**Kick-off: folding stair-climbing trolley**

People who live in flats without a lift carry shopping, boxes and laundry up several floors. Many are older. We want a light two-handed trolley that they can wheel along the street, pull up the stairs backwards, and put away in a cupboard.

**Use**
- Carries 30 kg on the level and 20 kg on stairs. The stairs in these buildings have a 150 mm rise and a 250 mm tread.
- Takes a shopping crate with a base of 300 by 200 mm. It must also take a soft bag up to 500 mm tall that stands on the trolley and is tied or hung at its top.
- Stands by itself when loaded. If someone pushes the loaded, parked trolley forward at the grip, it may tip, but it must not fold up.
- A hard tug on a stair must not open anything either.

**Size and mass**
- Grip 900 to 1,150 mm above the floor.
- At most 550 mm wide, for narrow doors and landings.
- Folded without tools to at most 800 mm high and 400 mm deep.
- At most 4 kg, since it is also carried empty.
- Any catch opens with bare fingers and no more than 40 N.

**Surroundings**
- Rain, wet pavements and winter streets, then storage indoors. No bare steel that rusts at once.
- Quiet on stairs, and no marks on indoor floors.

**Business**
- 50,000 a year. This is a low-priced product, so cost weighs heavily in every choice, and assembly must be quick.
- We are an ordinary maker of household and light metal goods. We have presses, welding, moulding, turning, wire and tube work, sheet work, painting and an assembly line. Suppliers nearby do castings, rubber, foam, textiles, plating, heading and standard hardware.

Please come back with a complete design and a plain verdict on each point above.

---

I design for 36 kg on the level (353 N) and 25 kg on stairs, which leaves a margin over the brief's 30 and 20. For stair shocks I take three times the weight.

**Getting a wheel onto a 150 mm step**

The simplest answer is two big wheels. Even with the pull in its best direction, a 300 mm wheel at a 150 mm step needs the whole weight. A 400 mm wheel still needs 0.97 of it, and it uses up the folded depth by itself. So I choose a three-armed carrier at each end of one axle, with a wheel on each arm. The leading wheel stops at the riser, the carrier tumbles over it, and the upper wheel lands on the tread.

With arms of 100 mm the wheels are 173 mm apart. With 114 mm wheels, the landing wheel's centre passes the edge of the step for rises up to √(173² − 57²) = 163 mm. Arms of 90 mm would stop at 145 mm. Arms that step exactly from tread to tread would be √((150² + 250²)/3) = 168 mm long and make a cluster about 400 mm deep. I stay at 100 mm and let the wheel roll across the rest of the tread.

The pull peaks as the carrier starts to turn: 9.81 × 86.6/100 = 8.5 N per kilogram, or about 200 N with 20 kg aboard. That is hard work, but no worse than the big wheel.

The axle overhangs each upright by 52.5 mm to the cluster's middle. On stairs each end takes (25 + 3.5) × 9.81 × 3/2 = 419 N. A 10 mm bar has a section modulus of about 89 mm³ at its weakest place, so it sees 419 × 52.5/89 = 247 MPa.

**A deck that folds but doesn't let go**

The frame is an inverted U of 16 by 1.5 mm S355 tube, 312 mm between upright centres. The deck hinges on two rivets through the uprights and folds up in front. I considered sheet steel for it, but that needs separate hinge brackets and seats for a stand, all welded on. One moulding in glass-filled polypropylene includes them, and this volume pays for the mould. It is 354 by 228 mm, with 30 openings and ribs beneath.

Parked, a bent tube stand carries the deck's front. A separate swinging leg would need its own hinge and catch, so I fix the stand under the deck and both fold in one movement. The price is folded depth, since the stand then sticks out in front.

Tilted back, the feet leave the floor and the forks carry everything. The frame starts with a forward lean of 3.5°, which puts a tall load's centre 158 mm ahead of the rivets, so each fork sees 353/2 × 158 mm = 28 N m. Each fork therefore reaches down as a keel and bears on the upright about 50 mm below its rivet, with roughly 560 N. At the rivet, the 65 N pull at the grip (worked out below) bends each upright with 65 × 771/2 = 25,000 N mm. With a 1 mm wall that gives 25,000/166 = 150 MPa, but a 3 g kerb drop makes it 450, over the steel's yield of 355. Kerbs are everyday, so the frame has a 1.5 mm wall: 25,000/227 = 110 MPa, and 3 × 25,000/227 = 330 MPa in the drop.

A push forward at the grip tries to fold the deck. With a low crate, whose centre is only about 150 mm ahead of the axle, the trolley tips at about (353 × 0.18 + 34 × 0.3)/1.0 = 74 N; I take 75 N. Two bought snap buttons, one in each upright, hold the deck against that. They sit 44 mm below the rivets, so each takes 75 × 771/(2 × 44) = 660 N. A ramp on the fork pushes the buttons in as the deck comes down, and they spring out into 11 mm holes that admit a fingertip. Folded, a wave washer on each fork rivet gives the friction that keeps the deck up, and a strap backs it up.

**A handle that takes a tug**

A telescopic handle needs a second tube size and two locks that work together. I use 16 mm tube again, here and in the stand with a 1 mm wall, as an arch on two rivets inside the frame, which falls down behind. Its legs are cranked to pass behind the frame's top corners, and these stop it and take any push.

For a pull, a moulded latch on a cross rod hooks over the frame's top bar. With the same tall load, whose centre is 165 mm ahead of the axle, tilting takes 353 × 165/892 = 65 N at the grip. At the latch this becomes 65 × 416/63.5 = 430 N. The line of force runs through the latch's own pivot, so a harder tug does not swing it open. Only a 30 mm lip in the hook's thinner middle has to snap, while the full ends carry the pull. The latch is PA6-GF30. The rod is 8 mm: 215 N × 51 mm/50 mm³ = 219 MPa.

A 4.5 mm wire crosses the handle 604 mm above the deck, for the bag.

**Making 50,000**

All three tubes are cut, bent at 48 mm radius (three diameters) or more, drilled in a jig and powder coated. Most cross holes face sideways, near the neutral axis of fore-and-aft bending.

Axle, latch rod and bag wire are drawn bar. After they are pushed in, ears are pinched out of them against the tubes, so they need no nuts or welds. On the axle this squeezes a 7.6 mm chord to 2.5 mm, so all three are 23MnB4, a cold-heading steel, zinc plated. I order the bar at 400 MPa yield or more.

The carriers are glass-filled polypropylene, in two halves that open straight out of the mould. Hubs, caps, spacers and feet are plain polypropylene, and the tube plugs, in two sizes for the two walls, are LDPE. Tyres are dense foam, for quiet and clean floors. The wheel pins are cold-headed shoulder rivets, and each tail is rolled over a washer that seats on the shoulder, so setting it squeezes no plastic. Rivets, washers, clips, screws, snap buttons and the strap are bought.

Assembly starts with the coated frame: snap buttons up the uprights, axle through and staked, plugs in. The strap is slipped onto the stand. Stand, feet and platform are joined, then riveted to the frame. The handle gets its grip, plugs and wire, and is riveted in. The latch is laid on the bar and its rod pushed through and staked. The clusters are built separately and slide on between spacers and washers. A clip holds each one, and a cap covers it.

**Against the brief**

- Load: tubes and axle meet it by calculation for single loads, at a steady 36 kg and at 25 kg on stairs. There the uprights see 110 × 3 × 25/36 = 229 MPa and the handle's legs 65/2 × 342/155 × 3 × 25/36 = 149, against 355, and the axle 247 against 400. Parked, a stand leg sees at most 89 N × 245 mm/100 mm³ = 218 MPa. Fatigue from many stairs, above all at the notches of the axle's ears, must still be worked out. The 8 mm latch rod is too weak for a stair shock, as the hard tug below shows; platform, latch, carriers and wheels are to be tested. A 3 g kerb drop with 36 kg lies beyond this: it puts 340 MPa in the axle and 330 in the uprights, whose thicker wall costs 0.2 kg. That is only 7% under the uprights' yield and the 3 g is a guess, so a loaded drop test must confirm it.
- Stairs: met for 150 mm. Above 163 mm the wheel lands on the edge and needs a lift.
- Crate: met; the flat deck is 354 mm wide and about 219 mm deep in front of the forks. Bag: met, with 604 mm to the wire.
- Stands by itself: met. The load's centre lies 150 to 165 mm ahead of the axle, and the feet 327 mm. There is no brake.
- Pushed until it tips: missed for now. I estimate 69 MPa beside the button's hole and 76 at its very edge, against 70 to 85 for the plastic. That is little margin, or none. The cheek must be thicker round the hole, by an amount still to be worked out, and a fingertip must still push the button clear. The model that follows has neither this nor the thicker latch rod of the next point; both hold up its release.
- Hard tug: missed with this rod: a stair shock can put 219 × 3 × 25/36 = 456 MPa in it, over the 400 I order. At 10 mm it sees 456 × 50/98 = 233 MPa, and 219 × 3 × 50/98 = 335 MPa in the kerb drop. But its bore would leave only about 0.6 mm of the latch beside the hook's mouth. The rod's place, the barrel and the hook must be worked out afresh round the thicker rod, and then tested.
- Grip height: met, 1,011 mm to its top.
- Width: met, 499 mm over the caps. The outboard clusters make it wide for its deck.
- Folded: met, about 710 mm high and 350 mm deep with a wheel arm at its worst angle.
- Mass: met at about 3.45 kg, and 3.5 kg with the thicker rod, though it misses my own aim of 2.65 kg.
- Catches: to be tested. I estimate 20 to 34 N at the latch with the 8 mm rod and a 1 mm frame wall. The 1.5 mm wall gives less as the lip snaps past, and a thicker rod will too, which may take it over 40 N; the lip must then be lower. The buttons are 6 N springs. The strap peels open, and its pull is to be measured too.
- Weather: to be tested. Tubes are coated, bars and rivets plated and tube ends plugged, but the ears are pinched after plating, which may crack it there.
- Noise and floor marks: to be tested.
- Cost: not costed, and assembly isn't timed. Both must be worked out before release.

One hazard and one trade-off remain. The friction that holds the folded deck will ease with wear. A 300 mm strap of neoprene foam with a hook-and-loop end, kept wound on one stand leg, therefore goes round the upright and the handle's leg beside it, so that the deck can't drop on someone's foot. It helps only if people close it, so the hazard stays open: a catch that holds the folded deck by itself has yet to be designed. And single wheels are riveted in, so a worn one means a new cluster.

design.py (build123d, millimetres) builds the pieces and their assembly, and ends with product, the parts list, where each made piece names the folder of its shop programs. Its other words: bodies: what moves as one, the first standing still; joins: how the copies of a body hold; joints: a tree, each at 0 in the pose drawn; flexible: thin and springy; stops: copies that meet at the end of a range; followers: pushed along until they touch; rolls: how it runs on the floor; springs: their two ends; order: each copy with the way it comes from, and how far; show: about six seconds of the product at work; along: threaded on before the wire is fixed; limbs: a latch, tab or flap that bends as part of its piece; carries: the load of its use; yearly: how many are made in a year; spec: the ratings, loads, sizes and flows of such a product; aside: pushed off its place meanwhile. Part 1 of 2:

FILE: design.py
"""Folding stair-climbing trolley: three bent tubes, a moulded platform and two three-wheel clusters."""
from math import acos, atan2, cos, floor, hypot, radians, sin, sqrt, tan

from build123d import *

# Mouldings and fits
WALL, RIB, ROOT_R = 2.5, 1.6, 0.6
DRAFT, FACE_DRAFT = 0.6, 2
SLOPE = tan(radians(DRAFT))
PLAY = 0.2  # in rivet holes and plain bearings
SEAT_PLAY = 0.3  # in and round the tubes, before they are coated

# Tubes, rivets and plugs
TUBE_D, BEND_R = 16, 48
TUBE_WALL, FRAME_WALL = 1, 1.5  # the frame's is thicker, for kerbs
TUBE_R, TUBE_BORE, FRAME_BORE = TUBE_D / 2, TUBE_D - 2 * TUBE_WALL, TUBE_D - 2 * FRAME_WALL
TAIL = 10  # tube beyond a rivet
RIVET_HEAD_D, RIVET_HEAD_H, PLUG_HEAD_H, HEAD_ROUND = 8, 1.5, 1.5, 1
RIVET_D, RIVET_BORE = 5, 3.5
RIVET_HOLE = RIVET_D + PLAY
PLUG_L, PLUG_WALL, PLUG_BARBS, BARB_PITCH, BARB_LAND = 7, 1, 2, 2, 0.5
PLUG_TIGHT = 0.4  # at the neck, and twice as much at the barbs
EAR_SPAN, EAR_ROOT, EAR_T = 1.4, 0.65, 0.25  # staked ears on wire, rod and axle, in diameters of the bar
EAR_REACH = TUBE_R + 2  # from the tube's centre

# Standard parts
M5_WASHER, M6_WASHER, M10_WASHER = (5.3, 10), (6.4, 12), (10.5, 20)  # bore and outside to ISO 7089
M5_T, PIN_WASHER_T, THRUST_T = 1, 1.6, 2  # their thicknesses
WAVE_T, WAVE_GAP = 0.5, 0.7  # DIN 137 M5, 1.1 high when free; the rivet is set to leave it this gap
BUTTON_D, BUTTON_OUT, BUTTON_TRAVEL, BUTTON_ROUND = 8, 4, 6.4, 1.5  # snap button for 16 mm tube
LEAF_L, LEAF_W, LEAF_T, LEAF_R = 32, 8.5, 0.5, 2  # its V-spring
LEAF_SEAT = sqrt(FRAME_BORE ** 2 - LEAF_W ** 2) / 2
CLIP_D, CLIP_T, CLIP_MOUTH, CLIP_GROOVE_D, CLIP_GROOVE_W = 16, 1, 6.5, 8, 1.05  # E-clip DIN 6799 8
SCREW_D, SCREW_L, SCREW_HEAD_D, SCREW_HEAD_H = 4, 30, 7.6, 3.3  # thread-forming screw for plastics

# Frame: heights are along the uprights, from the axle
LEAN = 3.5  # forward, when parked
UPRIGHT_X, FRAME_TOP, FRAME_FOOT = 156, 544, -14
HANDLE_PIVOT, DECK_Z = 476, 102

# Handle: heights are from its pivot
LEG_X = UPRIGHT_X - TUBE_D - M5_T
CRANK, SET_BACK = 20, TUBE_D + PLAY / 2  # the legs pass behind the frame's corners, which stop them
KNEE_Z = SET_BACK / tan(radians(CRANK))
ARCH_R, ARCH_Z = 125, 291
SPLAY = atan2(KNEE_Z - ARCH_Z, LEG_X) + acos(ARCH_R / hypot(LEG_X, KNEE_Z - ARCH_Z))
GRIP_D, GRIP_RUN = 25, 6
GRIP_BORE = 15  # stretched onto the tube
WIRE_D, WIRE_Z = 4.5, 230
ROD_D = 8  # latch rod

# Latch: about its rod, with the hook's mouth facing down
LATCH_W, LATCH_WALL, BARREL_R, KNUCKLE_R = 188, 4.5, 5.5, 6.5
FLAP_W, FLAP_L, FLAP_T, FLAP_WAIST, FLAP_R, FLAP_FLARE = 184, 45, 3, 22, 17, 33
SLOT_W, SLOT_R = 74, 9
POCKETS, HOOK_END = 4, 16  # coring at each side; it stops short of the hook's ends, which take most of the pull
CORE_D, CORE_L, CORE_AT = 2.5, 12, (-2, 8)  # a hole on the neutral axis cores each end
LATCH_TILT = 57  # when shut, the lip reaches this far under the front of the top bar
LIP_W, LIP_H, LIP_RAMP = 30, 0.9, 16  # only the hook's middle snaps
RELIEF_W, RELIEF = 130, 1.2  # its crown is thinner there, so that it springs
BARREL_PLAY = 1  # at each of the rod's ears: nylon swells, and the bent frame's width scatters
HOOK_R = TUBE_R + PLAY
ROD_RISE = HOOK_R + LATCH_WALL - KNUCKLE_R
ROD_Z = FRAME_TOP - HANDLE_PIVOT + ROD_RISE
BAR = Vector(-SET_BACK, -ROD_RISE).rotate(Axis.Z, -LATCH_TILT)

# Platform: from the top of the deck and the plane of the uprights
DECK_W, DECK_REAR, DECK_FRONT, DECK_R, DECK_EDGE = 354, -26, -254, 22, 4.5
DECK_T = 3
COLUMNS, ROWS, PITCH_X, PITCH_Y, GRID_Y = 6, 5, 48.5, 31.5, -136
OPENING, OPENING_R = 26, 3
DECK_RIB, RIB_DEPTH, TIE_DEPTH = 2, 22, 13
FORK_Z, FORK_RAKE, FORK_FRONT = 19, 25, -20
FORK_W, FORK_R, FORK_BLEND = 26, 10, 24  # full, as the forks alone carry the tilted load
THROAT_Y, GAP_Z, CHEEK_ROOT, TROUGH_Y, TROUGH_R = -7, 0.2, 2, -10.5, 1.5
TAPER_Y = -12, -5  # the cheeks thicken here, toward the rivet
KEEL_END, KEEL_Z, KEEL_T, KEEL_SLANT = -64, -33, 3, 15  # keel and inner cheek reach below the outer cheek
BUTTON_Z, LOCK_HOLE = -25, 11  # a button in each upright locks the open platform, in a hole that takes a fingertip
LOCK_Y = (BUTTON_D - LOCK_HOLE) / 2 + PLAY  # the button bears on the hole's rear edge
THUMB_R, THUMB_DEPTH = 30, 1.7
LUG_EDGE, RAMP = ((-TUBE_R, KEEL_Z), (0, -40), (16, -38), (17, -18), (0, -DECK_T)), 25  # the button's lead-in
CHANNEL_W, CHANNEL_END, CHANNEL_BLEND, NOTCH_Z, NOTCH_R = 24, -247, 4, -20, 7
CHANNEL_EDGE = (CHANNEL_END + 1, -18), (-224, -22), (-210, -32), (-69, -35), (-59, -22), (FORK_FRONT, -22), (FORK_R, -16)
CHEEKS = FORK_W - 2 * (FORK_Z + DECK_T - RIVET_D / 2) * SLOPE  # across the fork at its rivet
SADDLES_Y = -95, -155, -215  # the deck bears on the stand here
SCREW_Y, SCREW_HOLE, BOSS_D, PILOT_D = -195, 4.5, 8.4, 3.1

# Stand and feet
STAND_Z, STAND_RIVET_Y, STAND_KNEE_Y, STAND_BEND = -27, -78, -270, 67.5
RIVETS = (0, FORK_Z), (STAND_RIVET_Y, STAND_Z)
STAND_GRIP = CHANNEL_W + 2 * (STAND_Z + DECK_T + RIVET_D / 2) * SLOPE
FOOT_X, FOOT_W, FOOT_H, FOOT_WALL, FOOT_TRACK = 68, 20, 10.5, 1.6, 8
FOOT_MOUTH, FOOT_TURN, PEG_D, PEG_L = 12, 25, 3, 2
STRAP_BORE, STRAP_D, STRAP_W, STRAP_L = 15.6, 32, 20, 300  # wound tight on a stand leg; it ties the folded deck to the upright
STRAP_AT = 50  # down the leg from its knee

# Wheels
WHEEL_D, TYRE_W, TYRE_SHOULDER = 114, 28, 8
GROOVES, GROOVE_PITCH, GROOVE_R, GROOVE_DEPTH = 3, 4, 1, 0.6
RIM_D, RIM_W = 84, 25
SPOKES, SPOKE_T, SPOKE_W, SPOKE_BLEND = 6, 3.5, 17, 2
RIM_T, BED_W, FLANGE_H, TYRE_TIGHT = 3.5, 20, 2.5, 2  # the tyre is stretched in between two flanges
NAVE_D, NAVE_W, SPOKE_ROOT_W, WHEEL_BORE = 13.5, 30.2, 26, 8
PIN_HEAD_D, PIN_HEAD_H, PIN_HEAD_ROUND, PIN_SET_D, PIN_SET_H = 10.5, 2.4, 2, 8.5, 1.2
PIN_D, PIN_TAIL_D, PIN_BORE, WASHER_SINK = WHEEL_BORE - PLAY, 6, 4.2, 1

# Carriers: from the seam between their halves
CLUSTER_X, CARRIER_H = 208.5, 24.5
ARMS, ARM_L, ARM_TIP_R, ARM_TAPER, ARM_BLEND, ARM_DEPTH = 3, 100, 12, 9.5, 12, 9
ARM_Z = CARRIER_H - ARM_DEPTH
DRUM_R, DRUM_CORNER = 38, 5  # a hexagon, with the radius to its flats
DRUM_STEP, BOSS_WALL = 0.3, 3
PIN_SHOULDER = 2 * CARRIER_H - WASHER_SINK
CAP_R, CAP_H, CAP_SIDE, CAP_ROUND, DIMPLE_R, DIMPLE_DEPTH = 27, 17, 13, 4, 7, 0.7
CAP_STEP, CAP_STEP_Z = 2.5, 7
CAP_WALL, CLAW_W, CLAW_T, CLAW_NOSE, CLAW_ANGLE, BARB = 2, 8, 1.3, 2.5, 30, 0.5
PRY_W, PRY_H = 8, 2  # screwdriver notch in the cap's rim
CLAW_L = ARM_DEPTH + BARB

# Axle
AXLE_D, SPACER_D = 10, 16
AXLE_L, AXLE_CHAMFER, AXLE_BORE, AXLE_HOLE, SPACER_SADDLE = 480, 0.8, 10.3, AXLE_D + PLAY, 3
END_PLAY = 0.5  # at each spacer, for the scatter of the bent frame's width
AXLE_Z = WHEEL_D / 2 + ARM_L / 2
THRUST_X = CLUSTER_X - CARRIER_H - PLAY - THRUST_T
CLIP_X = CLUSTER_X + CARRIER_H + PLAY + THRUST_T

# Travel of the hinges
FRAME_TILT, PLATFORM_FOLD = 98, 92.5
HANDLE_FOLD, HANDLE_STOWED = 179.5, 170.5  # against the open and the folded platform
LATCH_SWING, LATCH_OPEN, LIP_FLEX = 281.5, 90, 4.5

# Places
AT_AXLE = Pos(Z=AXLE_Z)
AT_FRAME = AT_AXLE * Rot(X=LEAN)
AT_HANDLE = AT_FRAME * Pos(Z=HANDLE_PIVOT)
AT_LATCH = AT_HANDLE * Pos(0, SET_BACK, ROD_Z) * Rot(X=LATCH_TILT)
AT_LIP = AT_LATCH * Pos(0, BAR.X, BAR.Y + HOOK_R + LATCH_WALL / 2)
AT_DECK = AT_FRAME * Pos(Z=DECK_Z)
AT_FORK = AT_DECK * Pos(Z=FORK_Z)
AT_LOCK = AT_DECK * Pos(Z=BUTTON_Z)
AT_STAND = AT_DECK * Pos(0, STAND_RIVET_Y, STAND_Z)

SIDES = -1, 1
ABOVE, BELOW = (Align.CENTER, Align.CENTER, Align.MIN), (Align.CENTER, Align.CENTER, Align.MAX)
STANDING, HANGING = (Align.CENTER, Align.MIN), (Align.CENTER, Align.MAX)


def polar(radius, angle):
    return Vector(radius, 0).rotate(Axis.Z, angle)


def tube(path, outside=TUBE_D, bore=TUBE_BORE):
    with BuildPart() as part:
        with BuildSketch(Plane(path @ 0, z_dir=path % 0)):
            Circle(outside / 2)
            Circle(bore / 2, mode=Mode.SUBTRACT)
        sweep(path=path)
    return part.part


def turned(*outline):
    """A solid of revolution about z, from (radius, z) corners."""
    with BuildPart() as part:
        with BuildSketch(Plane.XZ):
            Polygon(*outline, align=None)
        revolve()
    return part.part


def cored_hole(d, reach=CARRIER_H):
    """A moulded hole along z, narrowest where the mould parts."""
    mouth = d / 2 + reach * SLOPE
    return turned((0, -reach), (mouth, -reach), (d / 2, 0), (mouth, reach), (0, reach))


def staked(bar, d, tube_at, both_sides=False):
    """A bar along z as set: ears pinched out of its flanks hug a tube at each end, so that it can neither slide nor turn."""
    with BuildSketch(Plane.YZ) as dies:
        with PolarLocations(tube_at, 2, 90):
            Rectangle(2 * EAR_REACH, EAR_SPAN * d)
            Rectangle(2 * EAR_REACH, EAR_ROOT * d, mode=Mode.SUBTRACT)
            Circle(TUBE_R, mode=Mode.SUBTRACT)
        if not both_sides:
            Rectangle(2 * d, 2 * tube_at, mode=Mode.INTERSECT)
    with BuildPart() as part:
        add(bar)
        extrude(dies.sketch, d, both=True, mode=Mode.SUBTRACT)
        extrude(dies.sketch, EAR_T * d / 2, both=True)
    return part.part


def frame_path():
    with BuildLine(Plane.XZ) as path:
        FilletPolyline((-UPRIGHT_X, FRAME_FOOT), (-UPRIGHT_X, FRAME_TOP), (UPRIGHT_X, FRAME_TOP), (UPRIGHT_X, FRAME_FOOT), radius=BEND_R)
    return path.wire()


def make_frame():
    with BuildPart() as frame:
        add(tube(frame_path(), bore=FRAME_BORE))
        with BuildSketch(Plane.YZ):
            Circle(AXLE_HOLE / 2)
            with Locations((0, DECK_Z + FORK_Z), (0, HANDLE_PIVOT)):
                Circle(RIVET_HOLE / 2)
        extrude(amount=UPRIGHT_X + TUBE_D, both=True, mode=Mode.SUBTRACT)
        # For the snap buttons, in the inner walls
        with Locations((0, 0, DECK_Z + BUTTON_Z)):
            Cylinder((BUTTON_D + SEAT_PLAY) / 2, 2 * UPRIGHT_X, rotation=(0, 90, 0), mode=Mode.SUBTRACT)
    return frame.part


def leg_x(z):
    """Half the handle's width at a height, between tube centres."""
    return LEG_X - (z - KNEE_Z) * tan(SPLAY)


def handle_path():
    end = Vector(LEG_X, 0, -TAIL).rotate(Axis.X, -CRANK)
    x, z = ARCH_R * cos(SPLAY), ARCH_Z + ARCH_R * sin(SPLAY)
    with BuildLine() as path:
        FilletPolyline((x, SET_BACK, z), (LEG_X, SET_BACK, KNEE_Z), end, radius=BEND_R)
        mirror(about=Plane.YZ)
        ThreePointArc((-x, SET_BACK, z), (0, SET_BACK, ARCH_Z + ARCH_R), (x, SET_BACK, z))
    return path.wire()


def make_handle():
    with BuildPart() as handle:
        add(tube(handle_path()))
        Cylinder(RIVET_HOLE / 2, 2 * UPRIGHT_X, rotation=(0, 90, 0), mode=Mode.SUBTRACT)
        # Rod and wire are pushed in through the right leg and end inside the left one
        for z, d in (ROD_Z, ROD_D), (WIRE_Z, WIRE_D):
            with BuildSketch(Plane.YZ.offset(-leg_x(z))), Locations((SET_BACK, z)):
                Circle((d + PLAY) / 2)
            extrude(amount=2 * UPRIGHT_X, mode=Mode.SUBTRACT)
    return handle.part


def grip_path():
    path = handle_path()
    half = (path.edges().sort_by(SortBy.LENGTH)[-1].length / 2 + GRIP_RUN) / path.length
    return path.trim(0.5 - half, 0.5 + half)


def make_grip():
    return tube(grip_path(), GRIP_D, GRIP_BORE)


def cross_bar(d, z, set_ears):
    """From the far wall inside the handle's left leg to flush with the outside of the right one."""
    left, right = floor(leg_x(z + d) + sqrt(TUBE_BORE ** 2 - d ** 2) / 2), round(leg_x(z) + TUBE_BORE / 2)
    with BuildPart() as bar:
        with Locations((0, 0, -left)):
            Cylinder(d / 2, left + right, align=ABOVE)
    return staked(bar.part, d, leg_x(z)) if set_ears else bar.part


def make_bag_wire(set_ears=True):
    return cross_bar(WIRE_D, WIRE_Z, set_ears)


def make_latch_rod(set_ears=True):
    return cross_bar(ROD_D, ROD_Z, set_ears)


def rod_bore(start, end):
    """One side of the latch's bore: it bears in the hook's ribs and widens through the barrel's end."""
    radius, hook = (ROD_D + PLAY) / 2, LATCH_W / 2
    return Plane.YZ * turned((0, start), (radius, start), (radius, hook), (radius + (end - hook) * SLOPE, end), (0, end))


def end_core(end):
    """The blind hole in one end of the hook."""
    start = LATCH_W / 2 - CORE_L
    return Pos(0, *CORE_AT) * Rot(Y=90) * turned((0, start), (CORE_D / 2, start), (CORE_D / 2 + (end - start) * SLOPE, end), (0, end))


def latch_pocket(width):
    """Coring from behind. Its roof has round corners and runs out smoothly into the hook."""
    roof = Plane.XY.rotated((-LATCH_TILT, 0, 0)).offset(KNUCKLE_R - LATCH_WALL - PLAY)
    with BuildPart() as pocket:
        with Locations((0, -ROD_D / 2, -ROD_D)):
            Box(width, 2 * BARREL_R, 2 * TUBE_D, align=ABOVE)
        draft(pocket.faces().filter_by(Axis.Z, reverse=True), Plane.XY, DRAFT)
        split(bisect_by=roof, keep=Keep.BOTTOM)
        fillet(pocket.faces().filter_by(roof).edges().filter_by(Axis.X, reverse=True), RIB)
    return pocket.part


def make_latch():
    barrel_l, outside, back = floor(2 * (leg_x(ROD_Z) - EAR_REACH - BARREL_PLAY)), HOOK_R + LATCH_WALL, polar(1, 90 - LATCH_TILT)
    cored = (LATCH_W - SLOT_W) / 2 - HOOK_END - LATCH_WALL
    pitch = (cored + RIB) / POCKETS
    bore, core, pocket = rod_bore(0, barrel_l / 2), end_core(LATCH_W / 2), latch_pocket(pitch - RIB)
    under_flap = Plane(Location((0, BAR.X - HOOK_R, BAR.Y), (90 - FLAP_FLARE, 0, 0))).offset(LIP_H)
    with BuildPart() as latch:
        # Hook over the frame's top bar, relieved and slotted in the middle
        with BuildSketch(Plane.YZ):
            with Locations(BAR):
                Circle(outside)
                Rectangle(2 * outside, outside, align=STANDING, mode=Mode.INTERSECT)
            Polygon((BAR.X + HOOK_R, 0), back * KNUCKLE_R, BAR + back * outside, BAR + Vector(HOOK_R, 0), align=None)
            Circle(KNUCKLE_R)
            with Locations(BAR):
                Circle(HOOK_R, mode=Mode.SUBTRACT)
                Trapezoid(2 * HOOK_R + 4 * outside * SLOPE, 2 * outside, 90 - DRAFT, align=HANGING, mode=Mode.SUBTRACT)
        extrude(amount=LATCH_W / 2, both=True)
        with BuildSketch(Plane.YZ), Locations(BAR + Vector(0, RELIEF + PLAY)):
            Circle(TUBE_R)
        extrude(amount=RELIEF_W / 2, both=True, mode=Mode.SUBTRACT)
        with BuildSketch():
            RectangleRounded(SLOT_W, 2 * (HOOK_R + BARREL_R), SLOT_R)
        extrude(amount=BAR.Y + outside, both=True, mode=Mode.SUBTRACT)
        # Flap: finger grip, and lead-in for the hook
        with BuildSketch(under_flap) as flap:
            with BuildLine():
                edge = Polyline((-FLAP_W / 2, -FLAP_L), (-FLAP_W / 2, 0), (FLAP_W / 2, 0), (FLAP_W / 2, -FLAP_L))
                ThreePointArc(edge @ 1, (0, -FLAP_WAIST), edge @ 0)
            make_face()
            fillet(flap.vertices().group_by(Axis.Y)[0], FLAP_R)
        extrude(amount=FLAP_T)
        # The hook's edge is cut back to the flap, but for the lip, which has a ramp
        with BuildSketch(under_flap):
            Rectangle(LATCH_W, TUBE_R)
            Rectangle(LIP_W, TUBE_R, mode=Mode.SUBTRACT)
        extrude(amount=-2 * LIP_H, mode=Mode.SUBTRACT)
        with BuildSketch(under_flap.location * Plane.YZ.location):
            Polygon((0, 0), (-LIP_RAMP, 0), (0, -LIP_H), align=None)
        extrude(amount=LIP_W / 2, both=True)
        # Barrel on the rod, between its ears
        Cylinder(BARREL_R, barrel_l, rotation=(0, 90, 0))
        # Bore and coring
        add([bore, bore.mirror(Plane.YZ), core, core.mirror(Plane.YZ)], mode=Mode.SUBTRACT)
        Box(SLOT_W, ROD_D + PLAY, ROD_D, align=BELOW, mode=Mode.SUBTRACT)
        with GridLocations(LATCH_W - 2 * HOOK_END - cored, 0, 2, 1), GridLocations(pitch, 0, POCKETS, 1):
            add(pocket, mode=Mode.SUBTRACT)
    return latch.part


def fork_slot():
    """The room between a fork's cheeks, which touch the upright at the rivet only. Behind, it flares into the button's ramp."""
    reach, start = 4 * FORK_Z, Vector(-TUBE_R, TUBE_R)
    ramp = start + polar(TUBE_D, 90 + RAMP)
    with BuildPart() as slot:
        with BuildSketch(Plane.XY.offset(FORK_Z)) as plan:
            Polygon((-TUBE_R, THROAT_Y), (TUBE_R, THROAT_Y), (TUBE_R, ramp.Y), ramp, start, align=None)
            fillet(plan.vertices().group_by(Axis.Y)[0], CHEEK_ROOT)
        extrude(amount=reach, both=True)
        draft(slot.faces().filter_by(Axis.Z, reverse=True), Plane.XY.offset(FORK_Z), DRAFT)
    return slot.part


def throat():
    """The upright's seat in a fork. It bears at the keel's foot, as far from the rivet as can be."""
    radius, height = TUBE_R + PLAY / 2, FORK_Z - KEEL_Z + ROOT_R
    with BuildPart() as seat:
        with Locations((0, PLAY / 2, FORK_Z - height)):
            Cone(radius, radius + height * SLOPE, height, arc_size=90, rotation=(0, 0, -135), align=(Align.MIN, Align.MIN, Align.MIN))
    return seat.part


def lower_fork():
    """What the keel and the inner cheek, with its lug, have below the outer cheek."""
    with BuildPart() as part:
        with BuildSketch(Plane.YZ) as side:
            Polygon((KEEL_END, -DECK_T), (STAND_RIVET_Y, STAND_Z - TUBE_R), *LUG_EDGE, align=None)
            fillet(side.vertices().filter_by(lambda v: v.X > -TUBE_R and v.Y < KEEL_Z), CHANNEL_BLEND)
        extrude(amount=FORK_W / 2, both=True)
        split(bisect_by=Plane((KEEL_T / 2, 0, KEEL_Z), z_dir=Vector(-1, 0).rotate(Axis.Y, KEEL_SLANT)))
    return part.part


def flanks(reach):
    """Channel and fork in plan, drafted both ways from the deck's underside."""
    under = Plane.XY.offset(-DECK_T)
    flank = (CHANNEL_W / 2, DECK_FRONT), (CHANNEL_W / 2, TAPER_Y[0]), (FORK_W / 2, TAPER_Y[1]), (FORK_W / 2, reach)
    with BuildPart() as part:
        with BuildSketch(under):
            Polygon(*flank, *[(-x, y) for x, y in reversed(flank)], align=None)
        extrude(amount=reach)
        draft(part.faces().filter_by(Axis.Z, reverse=True), under, DRAFT)
        mirror(about=under)
    return part.part

def channel():
    """The platform's right side: the hinge fork, and the channel over the stand."""
    reach = 2 * FORK_Z
    thumb = turned((0, -reach), (THUMB_R + reach * SLOPE, -reach), (THUMB_R, 1), (0, THUMB_R))
    with BuildPart() as part:
        with BuildSketch(Plane.YZ) as side:
            with BuildLine():
                brow = Vector(0, FORK_Z) + polar(FORK_R, 180 - FORK_RAKE)
                edge = Polyline(brow, (FORK_FRONT, 0), (CHANNEL_END, 0), (CHANNEL_END, -DECK_T), *CHANNEL_EDGE,
                                (FORK_R + reach * SLOPE, -DECK_T), (FORK_R, FORK_Z))
                RadiusArc(edge @ 1, brow, -FORK_R)
            make_face()
            fillet(side.vertices().filter_by(lambda v: v.Y < -DECK_EDGE), CHANNEL_BLEND)
            fillet(side.vertices().sort_by_distance((FORK_FRONT, 0))[0], FORK_BLEND)
        extrude(amount=FORK_W / 2, both=True)
        add(lower_fork())
        add(flanks(reach), mode=Mode.INTERSECT)
        # Room for the upright, folded and open
        with BuildSketch(Plane.XZ) as gap, Locations((0, GAP_Z)):
            Trapezoid(TUBE_D + 2 * (GAP_Z + reach - FORK_Z) * SLOPE, reach, 90 - DRAFT, rotation=180, align=HANGING)
            fillet(gap.vertices().group_by(Axis.Y)[0], CHEEK_ROOT)
        extrude(amount=reach, both=True, mode=Mode.SUBTRACT)
        add([fork_slot(), throat()], mode=Mode.SUBTRACT)
        # The button's hole, and a hollow for the thumb that pushes it clear
        with BuildSketch(Plane.YZ), Locations((LOCK_Y, BUTTON_Z)):
            Circle(LOCK_HOLE / 2)
        extrude(amount=-FORK_W, mode=Mode.SUBTRACT)
        with Locations((THUMB_DEPTH - THUMB_R - FORK_W / 2, LOCK_Y, BUTTON_Z + LOCK_HOLE / 2)):
            add(thumb, mode=Mode.SUBTRACT)
        # Trough for the stand, notched in front; behind it stand the keel and its cross wall
        with BuildSketch(Plane.XY.offset(-reach)) as trough:
            with Locations((0, TROUGH_Y)):
                Rectangle(TUBE_D + SEAT_PLAY + 2 * (reach + STAND_Z) * SLOPE, TROUGH_Y - CHANNEL_END - DECK_T, align=HANGING)
            with Locations((0, KEEL_END)):
                Rectangle(KEEL_T, -KEEL_END, align=STANDING, mode=Mode.SUBTRACT)
                Rectangle(CHANNEL_W, DECK_RIB, mode=Mode.SUBTRACT)
            fillet(trough.vertices(), TROUGH_R)
        extrude(amount=reach - DECK_T, taper=DRAFT, mode=Mode.SUBTRACT)
        with Locations((0, CHANNEL_END, NOTCH_Z)):
            Cylinder(NOTCH_R, 4 * DECK_T, rotation=(90, 0, 0), mode=Mode.SUBTRACT)
        # Saddles and screw boss
        with BuildSketch(Plane.XY.offset(-DECK_T).reverse()):
            with Locations(*[(0, -y) for y in SADDLES_Y]):
                Rectangle(CHANNEL_W - DECK_T, DECK_RIB)
            with Locations((0, -SCREW_Y)):
                Circle(BOSS_D / 2)
        extrude(amount=-STAND_Z - DECK_T - TUBE_R / 2, taper=DRAFT)
        with BuildSketch(Plane.XZ.offset(-STAND_RIVET_Y)), Locations((0, STAND_Z)):
            Circle(TUBE_R)
        extrude(amount=STAND_RIVET_Y - SADDLES_Y[-1] + DECK_RIB, mode=Mode.SUBTRACT)
        with Locations((0, SCREW_Y, -DECK_T)):
            Cone(PILOT_D / 2 + reach * SLOPE, PILOT_D / 2, reach, align=BELOW, mode=Mode.SUBTRACT)
        with BuildSketch(Plane.YZ), Locations(*RIVETS):
            Circle(RIVET_HOLE / 2)
        extrude(amount=FORK_W / 2, both=True, mode=Mode.SUBTRACT)
    return part.part


def make_platform():
    under, side = Plane.XY.offset(-DECK_T), Pos(UPRIGHT_X) * channel()
    length, middle = DECK_REAR - DECK_FRONT, (DECK_REAR + DECK_FRONT) / 2
    with BuildPart() as platform:
        with BuildSketch(under), Locations((0, middle)):
            RectangleRounded(DECK_W, length, DECK_R)
        extrude(amount=DECK_T)
        fillet(platform.edges().group_by(Axis.Z)[-1], DECK_T / 2)
        with BuildSketch(under), Locations((0, middle)):
            RectangleRounded(DECK_W, length, DECK_R)
            RectangleRounded(DECK_W - 2 * WALL, length - 2 * WALL, DECK_R - WALL, mode=Mode.SUBTRACT)
        extrude(amount=DECK_T - DECK_EDGE)
        # A rib behind each row of openings, a low one in front, and ties between the columns
        for row in range(ROWS + 1):
            with BuildSketch(under.reverse()), Locations((0, (ROWS / 2 - row) * PITCH_Y - GRID_Y)):
                Rectangle(2 * UPRIGHT_X - CHANNEL_W + DECK_T, DECK_RIB)
            extrude(amount=(RIB_DEPTH if row else TIE_DEPTH) - DECK_T, taper=DRAFT)
        with BuildSketch(under.reverse()), Locations((0, -GRID_Y)), GridLocations(PITCH_X, 0, COLUMNS - 1, 1):
            Rectangle(RIB, ROWS * PITCH_Y)
        extrude(amount=TIE_DEPTH - DECK_T, taper=DRAFT)
        fillet(platform.edges().group_by(Axis.Z).group(-DECK_T), ROOT_R)
        with BuildSketch(), Locations((0, GRID_Y)), GridLocations(PITCH_X, PITCH_Y, COLUMNS, ROWS):
            RectangleRounded(OPENING, OPENING, OPENING_R)
        extrude(amount=-DECK_T, mode=Mode.SUBTRACT)
        add([side, side.mirror(Plane.YZ)])
    return platform.part


def stand_path():
    """About the stand's rivets; its legs reach to the feet on the floor."""
    knee, across = Vector(0, STAND_KNEE_Y - STAND_RIVET_Y), Vector(UPRIGHT_X, 0)
    leg = ((AT_STAND * Pos(knee)).position.Z - FOOT_H) / sin(radians(STAND_BEND + LEAN))
    side = [Vector(0, TAIL), knee, knee + Vector(0, -leg).rotate(Axis.X, STAND_BEND)]
    with BuildLine() as path:
        FilletPolyline(*[p - across for p in side], *[p + across for p in reversed(side)], radius=BEND_R)
    return path.wire()


def foot_places():
    """On the stand's floor bar, with z toward the foot's mouth."""
    return [Pos(stand_path() @ 0.5) * Rot(X=-FOOT_TURN - LEAN) * Pos(X=side * FOOT_X) for side in SIDES]


def make_stand():
    with BuildPart() as stand:
        add(tube(stand_path()))
        Cylinder(RIVET_HOLE / 2, 2 * (UPRIGHT_X + TUBE_D), rotation=(0, 90, 0), mode=Mode.SUBTRACT)
        with Locations((0, SCREW_Y - STAND_RIVET_Y)), GridLocations(2 * UPRIGHT_X, 0, 2, 1):
            Cylinder(SCREW_HOLE / 2, 2 * TUBE_D, mode=Mode.SUBTRACT)
        with Locations(foot_places()):
            Cylinder((PEG_D + SEAT_PLAY) / 2, TUBE_D, align=BELOW, mode=Mode.SUBTRACT)
    return stand.part


def make_foot():
    """A clip with two runners; its peg keeps it from turning or sliding."""
    with BuildPart() as foot:
        with BuildSketch() as section:
            Circle(TUBE_R + FOOT_WALL)
            with Locations(Rot(Z=FOOT_TURN)), GridLocations(FOOT_TRACK, 0, 2, 1):
                Rectangle(FOOT_WALL, FOOT_H, align=HANGING)
            Circle(TUBE_R, mode=Mode.SUBTRACT)
            Rectangle(FOOT_MOUTH, TUBE_D, align=STANDING, mode=Mode.SUBTRACT)
            fillet(section.vertices().group_by(Axis.Y)[-1], ROOT_R)
        extrude(amount=FOOT_W / 2, taper=DRAFT)
        mirror(about=Plane.XY)
        with BuildSketch(Plane.XZ.offset(TUBE_R - PEG_L)):
            Circle(PEG_D / 2)
        extrude(amount=PEG_L + FOOT_WALL / 2)
    return foot.part


def make_plug(bore=TUBE_BORE):
    """A slit stem with barbs, which spring against the tube's bore."""
    root, neck, crest = ((bore + n * PLUG_TIGHT) / 2 for n in (-1, 1, 2))
    lean = PLUG_L * SLOPE
    barb = turned((0, 0), (root, 0), (crest, BARB_PITCH - BARB_LAND), (crest, BARB_PITCH), (0, BARB_PITCH))
    with BuildPart() as plug:
        Cylinder(TUBE_R, PLUG_HEAD_H, align=ABOVE)
        fillet(plug.edges().sort_by(Axis.Z)[-1], HEAD_ROUND)
        Cylinder(neck, PLUG_L - PLUG_BARBS * BARB_PITCH, align=BELOW)
        with Locations(*[(0, 0, n * BARB_PITCH - PLUG_L) for n in range(PLUG_BARBS)]):
            add(barb)
        Cone(root - PLUG_WALL + lean, root - PLUG_WALL, PLUG_L, align=BELOW, mode=Mode.SUBTRACT)
        fillet(plug.edges().filter_by(Plane.XY).sort_by(SortBy.LENGTH)[0], ROOT_R)
        with BuildSketch(Plane.XZ):
            Trapezoid(RIB, PLUG_L, 90 - DRAFT, align=HANGING)
        extrude(amount=TUBE_R, both=True, mode=Mode.SUBTRACT)
    return plug.part


def make_tyre():
    seat = (RIM_D - TYRE_TIGHT) / 2
    with BuildPart() as tyre:
        with BuildSketch(Plane.XZ) as section:
            with Locations((seat, 0)):
                Rectangle(WHEEL_D / 2 - seat, TYRE_W, align=(Align.MIN, Align.CENTER))
                fillet(section.vertices().group_by(Axis.X)[-1], TYRE_SHOULDER)
                fillet(section.vertices().group_by(Axis.X)[0], (TYRE_W - RIM_W) / 2)
                Rectangle(2 * FLANGE_H, BED_W)
            with Locations((WHEEL_D / 2 + GROOVE_R - GROOVE_DEPTH, 0)), GridLocations(0, GROOVE_PITCH, 1, GROOVES):
                Circle(GROOVE_R, mode=Mode.SUBTRACT)
        revolve()
    return tyre.part


def make_hub():
    rim, bed, nave, lean = RIM_D / 2, RIM_D / 2 - FLANGE_H, NAVE_D / 2, NAVE_W * SLOPE
    with BuildPart() as hub:
        Cylinder(bed, SPOKE_ROOT_W / 2, align=ABOVE)
        with BuildSketch() as windows:
            Circle(bed - RIM_T - lean)
            Circle(nave + lean, mode=Mode.SUBTRACT)
            with PolarLocations(rim / 2, SPOKES):
                Rectangle(rim, SPOKE_T, mode=Mode.SUBTRACT)
            fillet(windows.vertices(), SPOKE_BLEND)
        extrude(amount=SPOKE_ROOT_W / 2, taper=-2 * DRAFT, mode=Mode.SUBTRACT)
        add(turned((nave, SPOKE_ROOT_W / 2), (bed, SPOKE_W / 2), (bed, SPOKE_ROOT_W / 2)), mode=Mode.SUBTRACT)
        add(turned((bed - RIM_T, 0), (bed, 0), (bed, BED_W / 2), (rim, BED_W / 2), (rim, RIM_W / 2), (bed - RIM_T + lean, RIM_W / 2)))
        Cone(nave, nave - lean, NAVE_W / 2, align=ABOVE)
        mirror(about=Plane.XY)
        add(cored_hole(WHEEL_BORE), mode=Mode.SUBTRACT)
    return hub.part


def star(inset):
    """The carrier's outline: three tapered arms, blended into a flat between each pair."""
    tip = Vector(ARM_L, 0) + polar(ARM_TIP_R - inset, 90 - ARM_TAPER)
    root = tip - polar(ARM_L - DRUM_R / 2, -ARM_TAPER)
    with BuildSketch() as arm:
        with BuildLine():
            flanks = Polyline(tip, root, (root.X, -root.Y), (tip.X, -tip.Y))
            ThreePointArc(flanks @ 1, (ARM_L + ARM_TIP_R - inset, 0), tip)
        make_face()
    with BuildSketch() as outline:
        RegularPolygon(DRUM_R - inset, ARMS, major_radius=False)
        with PolarLocations(0, ARMS):
            add(arm.sketch)
        fillet(outline.vertices().sort_by_distance((0, 0, 0))[:2 * ARMS], ARM_BLEND + inset)
    return outline.sketch


def drum(inset):
    with BuildSketch() as outline:
        RegularPolygon(DRUM_R - inset, 2 * ARMS, major_radius=False, rotation=90)
        fillet(outline.vertices(), DRUM_CORNER - inset)
    return outline.sketch


def carrier_half():
    roof, axle_bore, pin_bore = CARRIER_H - WALL, cored_hole(AXLE_BORE), cored_hole(WHEEL_BORE)
    inside = Plane.XY.offset(roof).reverse()
    with BuildPart() as half:
        extrude(Pos(Z=ARM_Z) * star(0), ARM_DEPTH, taper=FACE_DRAFT)
        fillet(half.edges().group_by(Axis.Z)[-1], WALL)
        extrude(Pos(Z=ARM_Z) * star(WALL), ARM_DEPTH - WALL, taper=FACE_DRAFT, mode=Mode.SUBTRACT)
        fillet(half.edges().group_by(Axis.Z).group(roof), ROOT_R)
        extrude(inside * drum(DRUM_STEP), roof, taper=DRAFT)
        extrude(drum(DRUM_STEP + WALL), roof, taper=DRAFT, mode=Mode.SUBTRACT)
        # Bosses and ribs
        with BuildSketch(inside):
            Circle(AXLE_BORE / 2 + BOSS_WALL)
            with PolarLocations(0, ARMS):
                Rectangle(2 * DRUM_R - WALL, RIB)
        extrude(amount=roof, taper=DRAFT)
        with BuildSketch(inside), PolarLocations(ARM_L, ARMS):
            Circle(WHEEL_BORE / 2 + BOSS_WALL)
            Rectangle(ARM_L - DRUM_R + WALL, RIB, align=(Align.MAX, Align.CENTER))
        extrude(amount=ARM_DEPTH - WALL, taper=DRAFT)
        with Locations((0, 0, ARM_Z)):
            add(axle_bore, mode=Mode.SUBTRACT)
            with PolarLocations(ARM_L, ARMS):
                add(pin_bore, mode=Mode.SUBTRACT)
    return half.part


def make_inner_carrier():
    with BuildPart() as carrier:
        add(carrier_half())
        # Seats for the pins' washers
        with BuildSketch(Plane.XY.offset(CARRIER_H)), PolarLocations(ARM_L, ARMS):
            Circle(M6_WASHER[1] / 2 + PLAY)
        extrude(amount=-WASHER_SINK, mode=Mode.SUBTRACT)
    return carrier.part


def make_outer_carrier():
    face = Plane.XY.offset(CARRIER_H).reverse()
    with BuildPart() as carrier:
        add(carrier_half())
        # Sleeves for the cap's claws
        with BuildSketch(face.offset(WALL)), PolarLocations(CAP_R - CLAW_T, ARMS, -CLAW_ANGLE):
            Rectangle(2 * (CLAW_T + CAP_WALL), CLAW_W + 2 * CAP_WALL)
        extrude(amount=ARM_DEPTH - WALL, taper=DRAFT)
        with BuildSketch(face):
            with PolarLocations(CAP_R, ARMS, -CLAW_ANGLE):
                Rectangle(4 * CLAW_T, CLAW_W + 2 * PLAY)
            Circle(CAP_R + PLAY, mode=Mode.INTERSECT)
        extrude(amount=ARM_DEPTH, taper=DRAFT, mode=Mode.SUBTRACT)
    return carrier.part


def dome(inset):
    radius, step, side, top = CAP_R - inset, CAP_STEP_Z - inset, CAP_SIDE - inset, CAP_H - inset
    waist, brim = (radius - z * tan(radians(FACE_DRAFT)) for z in (step, side))
    with BuildPart() as part:
        with BuildSketch(Plane.XZ) as section:
            with BuildLine():
                wall = Polyline((0, top), (0, 0), (radius, 0), (waist, step), (waist - CAP_STEP, step), (brim - CAP_STEP, side))
                TangentArc(wall @ 0, wall @ 1, tangent=(1, 0))
            make_face()
            fillet(section.vertices().sort_by(Axis.Y)[-2], CAP_ROUND - inset)
            fillet(section.vertices().group_by(Axis.Y)[1], HEAD_ROUND)
        revolve()
    return part.part


def make_cap():
    back, neck, tip = CAP_R - CLAW_T, CAP_R + PLAY / 2, -CLAW_L - CLAW_NOSE
    with BuildPart() as cap:
        # Three claws; their barbs' backs slope at 45 degrees, so that the cap can be prised off
        add(turned((back, 0), (CAP_R, 0), (neck, BARB - CLAW_L), (neck + BARB, -CLAW_L), (CAP_R - PLAY, tip), (back + PLAY, tip)))
        with BuildSketch(Plane.XY.reverse()), PolarLocations(CAP_R, ARMS, -CLAW_ANGLE):
            Rectangle(CLAW_W, CLAW_W)
        extrude(amount=CAP_H, taper=DRAFT, mode=Mode.INTERSECT)
        add(dome(0))
        add(dome(CAP_WALL), mode=Mode.SUBTRACT)
        with Locations((0, 0, CAP_H)):
            Cylinder(DIMPLE_R, 2 * DIMPLE_DEPTH, mode=Mode.SUBTRACT)
        with Locations((-CAP_R, 0)):
            Box(PRY_W, PRY_W, 2 * PRY_H, mode=Mode.SUBTRACT)
    return cap.part


def make_wheel_pin(set_tail=True):
    """A shoulder rivet. Its hollow end is rolled over a washer that seats on the shoulder, so that the plastic takes no setting force."""
    grip = PIN_SHOULDER + PIN_WASHER_T
    with BuildPart() as pin:
        Cylinder(PIN_HEAD_D / 2, PIN_HEAD_H, align=ABOVE)
        fillet(pin.edges().sort_by(Axis.Z)[-1], PIN_HEAD_ROUND)
        Cylinder(PIN_D / 2, PIN_SHOULDER, align=BELOW)
        Cylinder(PIN_TAIL_D / 2, grip, align=BELOW)
        with Locations((0, 0, -grip)):
            if set_tail:
                Cylinder(PIN_SET_D / 2, PIN_SET_H, align=BELOW)
                fillet(pin.edges().sort_by(Axis.Z)[0], HEAD_ROUND)
            else:
                Cylinder(PIN_TAIL_D / 2, PIN_SET_H * (PIN_SET_D ** 2 - PIN_BORE ** 2) / (PIN_TAIL_D ** 2 - PIN_BORE ** 2), align=BELOW)
            Cylinder(PIN_BORE / 2, PIN_TAIL_D, align=BELOW, mode=Mode.SUBTRACT)
    return pin.part


def make_axle(set_ears=True):
    with BuildPart() as axle:
        Cylinder(AXLE_D / 2, AXLE_L)
        chamfer(axle.edges().filter_by(GeomType.CIRCLE), AXLE_CHAMFER)
        with BuildSketch(Plane.XZ), Locations((AXLE_D / 2, 0)), GridLocations(0, 2 * CLIP_X + CLIP_GROOVE_W, 1, 2):
            Rectangle(AXLE_D - CLIP_GROOVE_D, CLIP_GROOVE_W)
        revolve(mode=Mode.SUBTRACT)
    return staked(axle.part, AXLE_D, UPRIGHT_X, both_sides=True) if set_ears else axle.part


def make_spacer():
    """From its thrust face down to a saddle on the upright, notched for the axle's ears."""
    to_upright = THRUST_X - END_PLAY - UPRIGHT_X
    length = to_upright - TUBE_R + SPACER_SADDLE
    with BuildPart() as spacer:
        Cone(SPACER_D / 2 - length * SLOPE, SPACER_D / 2, length, align=BELOW)
        add(cored_hole(AXLE_BORE), mode=Mode.SUBTRACT)
        with Locations((0, 0, -to_upright)):
            Cylinder(TUBE_R + PLAY / 2, 2 * SPACER_D, rotation=(0, 90, 0), mode=Mode.SUBTRACT)
        with BuildSketch(Plane.XY.offset(-to_upright)):
            Rectangle(EAR_T * AXLE_D + 2 * END_PLAY, 2 * SPACER_D)
        extrude(amount=EAR_REACH + END_PLAY, taper=DRAFT, mode=Mode.SUBTRACT)
    return spacer.part


def make_rivet(grip):
    """A semi-tubular rivet as set, about the middle of its grip. The shank is solid up to the rolled tail."""
    with BuildPart() as rivet:
        with Locations((0, 0, grip / 2)):
            Cylinder(RIVET_HEAD_D / 2, RIVET_HEAD_H, align=ABOVE)
        fillet(rivet.edges().sort_by(Axis.Z)[-1], HEAD_ROUND)
        mirror(about=Plane.XY)
        Cylinder(RIVET_D / 2, grip)
        with Locations((0, 0, -grip / 2)):
            Cylinder(RIVET_BORE / 2, RIVET_D, align=BELOW, mode=Mode.SUBTRACT)
    return rivet.part


def make_washer(bore, outside, thickness):
    with BuildPart() as washer:
        Cylinder(outside / 2, thickness, align=ABOVE)
        Hole(bore / 2)
    return washer.part


def make_clip():
    with BuildPart() as clip:
        add(make_washer(CLIP_GROOVE_D, CLIP_D, CLIP_T))
        with Locations((CLIP_D / 2, 0)):
            Box(CLIP_D, CLIP_MOUTH, CLIP_T, align=ABOVE, mode=Mode.SUBTRACT)
    return clip.part


def make_button():
    """The snap button's moving part, along z from the tube's centre, with the end of the leaf that carries it."""
    with BuildPart() as button:
        with Locations((0, 0, LEAF_SEAT)):
            Cylinder(BUTTON_D / 2, TUBE_R + BUTTON_OUT - LEAF_SEAT, align=ABOVE)
            fillet(button.edges().sort_by(Axis.Z)[-1], BUTTON_ROUND)
            Box(LEAF_W, LEAF_W, LEAF_T, align=BELOW)
    return button.part


def make_button_spring():
    """The rest of its V-spring, as squeezed into the tube. The far leg's end is turned in, and stops the button."""
    with BuildPart() as spring:
        with BuildSketch(Plane.XZ):
            with BuildLine():
                wall, stop = LEAF_SEAT - LEAF_T / 2, LEAF_SEAT - LEAF_T - BUTTON_TRAVEL
                near = FilletPolyline((LEAF_W / 2, wall), (LEAF_W, wall), (LEAF_L, LEAF_R), radius=LEAF_R)
                far = FilletPolyline((0, stop), (0, -wall), (LEAF_W, -wall), (LEAF_L, -LEAF_R), radius=LEAF_R)
                TangentArc(near @ 1, far @ 1, tangent=near % 1)
            trace(line_width=LEAF_T)
        extrude(amount=LEAF_W / 2, both=True)
    return spring.part


def make_screw():
    with BuildPart() as screw:
        Cylinder(SCREW_HEAD_D / 2, SCREW_HEAD_H, align=ABOVE)
        fillet(screw.edges().sort_by(Axis.Z)[-1], HEAD_ROUND)
        Cylinder(SCREW_D / 2, SCREW_L, align=BELOW)
        chamfer(screw.edges().sort_by(Axis.Z)[0], 0.4 * SCREW_D)
    return screw.part


def outward(side, x):
    """On a cross axis at one side, with z pointing out and x up."""
    return Plane((side * x, 0, 0), x_dir=(0, 0, 1), z_dir=(side, 0, 0)).location


def ends(path):
    return [Plane(path @ t, z_dir=(path % t) * way).location for t, way in enumerate(SIDES)]


AT_CLUSTERS = [AT_AXLE * outward(s, CLUSTER_X) for s in SIDES]
AT_CHEEKS = [AT_FORK * outward(s, UPRIGHT_X + CHEEKS / 2) for s in SIDES]

AT_TAILS = [at * outward(-s, width / 2 - UPRIGHT_X) for at, width in ((AT_FORK, CHEEKS), (AT_STAND, STAND_GRIP)) for s in SIDES]
AT_BUTTONS = [AT_LOCK * outward(-s, -UPRIGHT_X) for s in SIDES]
AT_WHEELS = [at * arm for at in AT_CLUSTERS for arm in PolarLocations(ARM_L, ARMS)]

if __name__ == "__main__":
    plug, foot, hub, tyre, pin = make_plug(), make_foot(), make_hub(), make_tyre(), make_wheel_pin()
    inner, outer, cap, spacer = make_inner_carrier(), make_outer_carrier(), make_cap(), make_spacer()
    thrust_washer, pin_washer = make_washer(*M10_WASHER, THRUST_T), make_washer(*M6_WASHER, PIN_WASHER_T)
    assembly = Compound(children=[
        AT_FRAME * make_frame(),  # Frame-1
        AT_HANDLE * make_handle(),  # Handle-1
        AT_HANDLE * make_grip(),  # Grip-1
        AT_HANDLE * Pos(0, SET_BACK, WIRE_Z) * Rot(Y=90) * make_bag_wire(),  # Bag wire-1
        AT_HANDLE * Pos(0, SET_BACK, ROD_Z) * Rot(Y=90) * make_latch_rod(),  # Latch rod-1
        AT_LATCH * make_latch(),  # Latch-1
        AT_DECK * make_platform(),  # Platform-1
        AT_STAND * make_stand(),  # Stand-1
        AT_STAND * Pos(UPRIGHT_X, STAND_KNEE_Y - STAND_RIVET_Y) * Rot(X=STAND_BEND) * Pos(Y=-STRAP_AT) * Rot(X=90)
        * make_washer(STRAP_BORE, STRAP_D, STRAP_W),  # Strap-1
        AT_FRAME * Rot(Y=90) * make_axle(),  # Axle-1
        *[AT_STAND * at * Plane.YZ.location * foot for at in foot_places()],  # Foot
        *[AT_FRAME * end * make_plug(FRAME_BORE) for end in ends(frame_path())],  # Frame plug
        *[AT_HANDLE * end * plug for end in ends(handle_path())],  # Plug
        *[AT_STAND * end * plug for end in ends(stand_path())],  # Plug
        *[at * Rot(X=180) * inner for at in AT_CLUSTERS],  # Inner carrier
        *[at * outer for at in AT_CLUSTERS],  # Outer carrier
        *[at * Pos(Z=CARRIER_H) * cap for at in AT_CLUSTERS],  # Cap
        *[at * hub for at in AT_WHEELS],  # Hub
        *[at * tyre for at in AT_WHEELS],  # Tyre
        *[at * Pos(Z=CARRIER_H) * pin for at in AT_WHEELS],  # Wheel pin
        *[at * Pos(Z=CARRIER_H - PIN_SHOULDER - PIN_WASHER_T) * pin_washer for at in AT_WHEELS],  # Pin washer
        *[AT_FRAME * outward(s, THRUST_X - END_PLAY) * spacer for s in SIDES],  # Spacer
        *[AT_AXLE * outward(s, x) * thrust_washer for x in (THRUST_X, CLIP_X - THRUST_T) for s in SIDES],  # Thrust washer
        *[AT_AXLE * outward(s, CLIP_X) * make_clip() for s in SIDES],  # Clip
        *[AT_HANDLE * outward(s, LEG_X + TUBE_R) * make_washer(*M5_WASHER, M5_T) for s in SIDES],  # Pivot washer
        *[AT_HANDLE * outward(s, (UPRIGHT_X + LEG_X) / 2) * make_rivet(2 * TUBE_D + M5_T) for s in SIDES],  # Handle rivet
        *[at * make_button() for at in AT_BUTTONS],  # Button
        *[at * make_button_spring() for at in AT_BUTTONS],  # Button spring
        *[at * make_washer(*M5_WASHER, M5_T) for at in AT_CHEEKS + AT_TAILS],  # Rivet washer
        *[at * Pos(Z=M5_T) * make_washer(*M5_WASHER, WAVE_T) for at in AT_CHEEKS],  # Wave washer
        *[AT_FORK * outward(s, UPRIGHT_X + WAVE_GAP / 2) * make_rivet(CHEEKS + 2 * M5_T + WAVE_GAP) for s in SIDES],  # Fork rivet
        *[AT_STAND * outward(s, UPRIGHT_X - M5_T / 2) * make_rivet(STAND_GRIP + M5_T) for s in SIDES],  # Stand rivet
        *[AT_DECK * Pos(s * UPRIGHT_X, SCREW_Y, STAND_Z - TUBE_R) * Rot(X=180) * make_screw() for s in SIDES],  # Screw
    ])


def copies(name, *numbers):
    return [f"{name}-{n}" for n in numbers]


def pairs(*names):
    return [copy for name in names for copy in copies(name, 1, 2)]


def made(name, material, finish, **more):
    return {name: {"folder": name.lower().replace(" ", "_"), "material": material, "finish": finish, **more}}


def rivet(length):
    return {"bought": f"semi-tubular rivet {RIVET_D} x {length}", "material": "steel", "finish": "zinc steel", "set": True}


def hinge(body, on, at, **more):
    return {"name": body, "type": "hinge", "on": on, "moves": body, "at": at.position, "axis": -RIGHT, **more}


def put(names, way, travel):
    return {"put": names, "from": way, "travel": travel}


def side_steps(names, way=1):
    return [put([copy], RIGHT * side * way, 50) for copy, side in zip(names, SIDES)]


def fork_steps(n, out):
    return [{"group": f"fork rivet {n}", "steps": [
        {"put": [f"Fork rivet-{n}"]}, put([f"Wave washer-{n}"], -out, 40), put([f"Rivet washer-{n}"], -out, 40)]},
        put([f"@fork rivet {n}"], out, 50), put([f"Rivet washer-{n + 2}"], -out, 20)]


def cluster_steps(n, out):
    return [
        *[{"group": f"wheel {w}", "steps": [{"put": [f"Hub-{w}"]}, put([f"Tyre-{w}"], out, 40)]} for w in WHEELS[n]],
        {"group": f"cluster {n}", "steps": [
            {"put": [f"Inner carrier-{n}"]}, *[put([f"@wheel {w}"], out, 40) for w in WHEELS[n]],
            put([f"Outer carrier-{n}"], out, 40), put(copies("Wheel pin", *WHEELS[n]), out, 60),
            put(copies("Pin washer", *WHEELS[n]), -out, 10)]},
        *[put([name], out, 90) for name in (f"Spacer-{n}", f"Thrust washer-{n}", f"@cluster {n}", f"Thrust washer-{n + 2}")],
        put([f"Clip-{n}"], [0, 0, -1], 20), put([f"Cap-{n}"], out, 30)]


SILVER, BLACK, TUBE_STEEL = "#a4a6ab paint", "black plastic", "structural steel S355"
BAR_STEEL = "bolt steel 23MnB4"  # a cold-heading grade, annealed and drawn, so that the staked ears don't split
RIGHT, BACK, UP = Plane(AT_FRAME).x_dir, Plane(AT_FRAME).y_dir, Plane(AT_FRAME).z_dir
WHEELS = {1: (1, 2, 3), 2: (4, 5, 6)}  # of each cluster, the upper one first
BUTTONS = dict(enumerate(AT_BUTTONS, 1))
SNAP_BUTTON = {"bought": f"snap button {BUTTON_D} mm on a V-spring, for tube of {FRAME_BORE:g} mm bore, 6 N",
               "material": "spring steel", "finish": "zinc steel"}

product = {
    "name": "Folding stair-climbing trolley",
    "yearly": 50000,
    "pieces": {
        **made("Frame", TUBE_STEEL, SILVER),
        **made("Handle", TUBE_STEEL, SILVER),
        **made("Stand", TUBE_STEEL, SILVER),
        **made("Grip", "foam", "black foam"),  # EVA foam
        **made("Bag wire", BAR_STEEL, "zinc steel", set=True),
        **made("Latch rod", BAR_STEEL, "blackened steel", set=True),  # cold-drawn bar with black zinc plate
        **made("Latch", "PA6-GF30", BLACK),
        **made("Platform", "PP-GF30", BLACK),
        **made("Axle", BAR_STEEL, "blackened steel", set=True),  # cold-drawn bar with black zinc plate
        **made("Foot", "PP", BLACK, flexible=True),
        **made("Plug", "LDPE", "dark grey plastic", flexible=True),
        **made("Frame plug", "LDPE", "dark grey plastic", flexible=True),
        **made("Inner carrier", "PP-GF30", BLACK),
        **made("Outer carrier", "PP-GF30", BLACK),
        **made("Cap", "PP", BLACK),
        **made("Hub", "PP", BLACK),
        **made("Tyre", "foam", "black foam"),  # dense EVA foam
        **made("Wheel pin", "cold-heading steel C10C", "zinc steel", set=True),
        **made("Spacer", "PP", BLACK),
        "Thrust washer": {"bought": "ISO7089 M10"},
        "Clip": {"bought": "DIN6799 8"},
        "Pivot washer": {"bought": "NYLON M5"},
        "Pin washer": {"bought": "ISO7089 M6", "finish": "blackened steel"},  # black zinc plate
        "Rivet washer": {"bought": "ISO7089 M5", "finish": "blackened steel"},
        "Wave washer": {"bought": "DIN137 M5", "finish": "blackened steel"},
        "Button": SNAP_BUTTON,
        "Button spring": {**SNAP_BUTTON, "flexible": True},
        "Handle rivet": rivet(36),
        "Fork rivet": rivet(32),
        "Stand rivet": rivet(28),
        "Screw": {"bought": f"TAPPING {SCREW_D}x{SCREW_L}"},
        "Strap": {"bought": f"neoprene hook-and-loop strap {STRAP_W} x {STRAP_L}", "material": "foam", "finish": "black foam"},
    },
    "bodies": {
        "washers": copies("Thrust washer", 1, 2, 3, 4),
        "frame": ["Frame-1", "Axle-1", *pairs("Frame plug", "Spacer", "Clip", "Pivot washer", "Handle rivet", "Button spring")],
        **{f"button {n}": [f"Button-{n}"] for n in BUTTONS},
        "handle": ["Handle-1", "Grip-1", "Bag wire-1", "Latch rod-1", *pairs("Plug")],
        "latch": ["Latch-1"],
        "platform": ["Platform-1", "Stand-1", "Strap-1", *copies("Plug", 3, 4), *copies("Rivet washer", *range(1, 7)),
                     *pairs("Foot", "Stand rivet", "Screw", "Fork rivet", "Wave washer")],
        **{f"cluster {n}": [f"Inner carrier-{n}", f"Outer carrier-{n}", f"Cap-{n}",
                            *copies("Wheel pin", *WHEELS[n]), *copies("Pin washer", *WHEELS[n])] for n in WHEELS},
        **{f"wheel {w}": [f"Hub-{w}", f"Tyre-{w}"] for n in WHEELS for w in WHEELS[n]},
    },
    "joins": [
        ["Grip-1", "Handle-1", "press"],  # blown on with air
        ["Bag wire-1", "Handle-1", "stake"], ["Latch rod-1", "Handle-1", "stake"], ["Axle-1", "Frame-1", "stake"],
        *[[copy, "Frame-1", "press"] for copy in pairs("Frame plug")],
        *[[f"Plug-{2 * k + n}", host, "press"] for k, host in enumerate(("Handle-1", "Stand-1")) for n in (1, 2)],
        ["Strap-1", "Stand-1", "press"],  # wound tight
        *[[copy, "Stand-1", "snap"] for copy in pairs("Foot")],
        *[[f"Cap-{n}", f"Outer carrier-{n}", "snap"] for n in WHEELS],
        *[[f"Tyre-{w}", f"Hub-{w}", "press"] for n in WHEELS for w in WHEELS[n]],  # stretched over a flange
        *[[f"Wheel pin-{w}", f"Pin washer-{w}", "stake"] for n in WHEELS for w in WHEELS[n]],  # rolled over
    ],
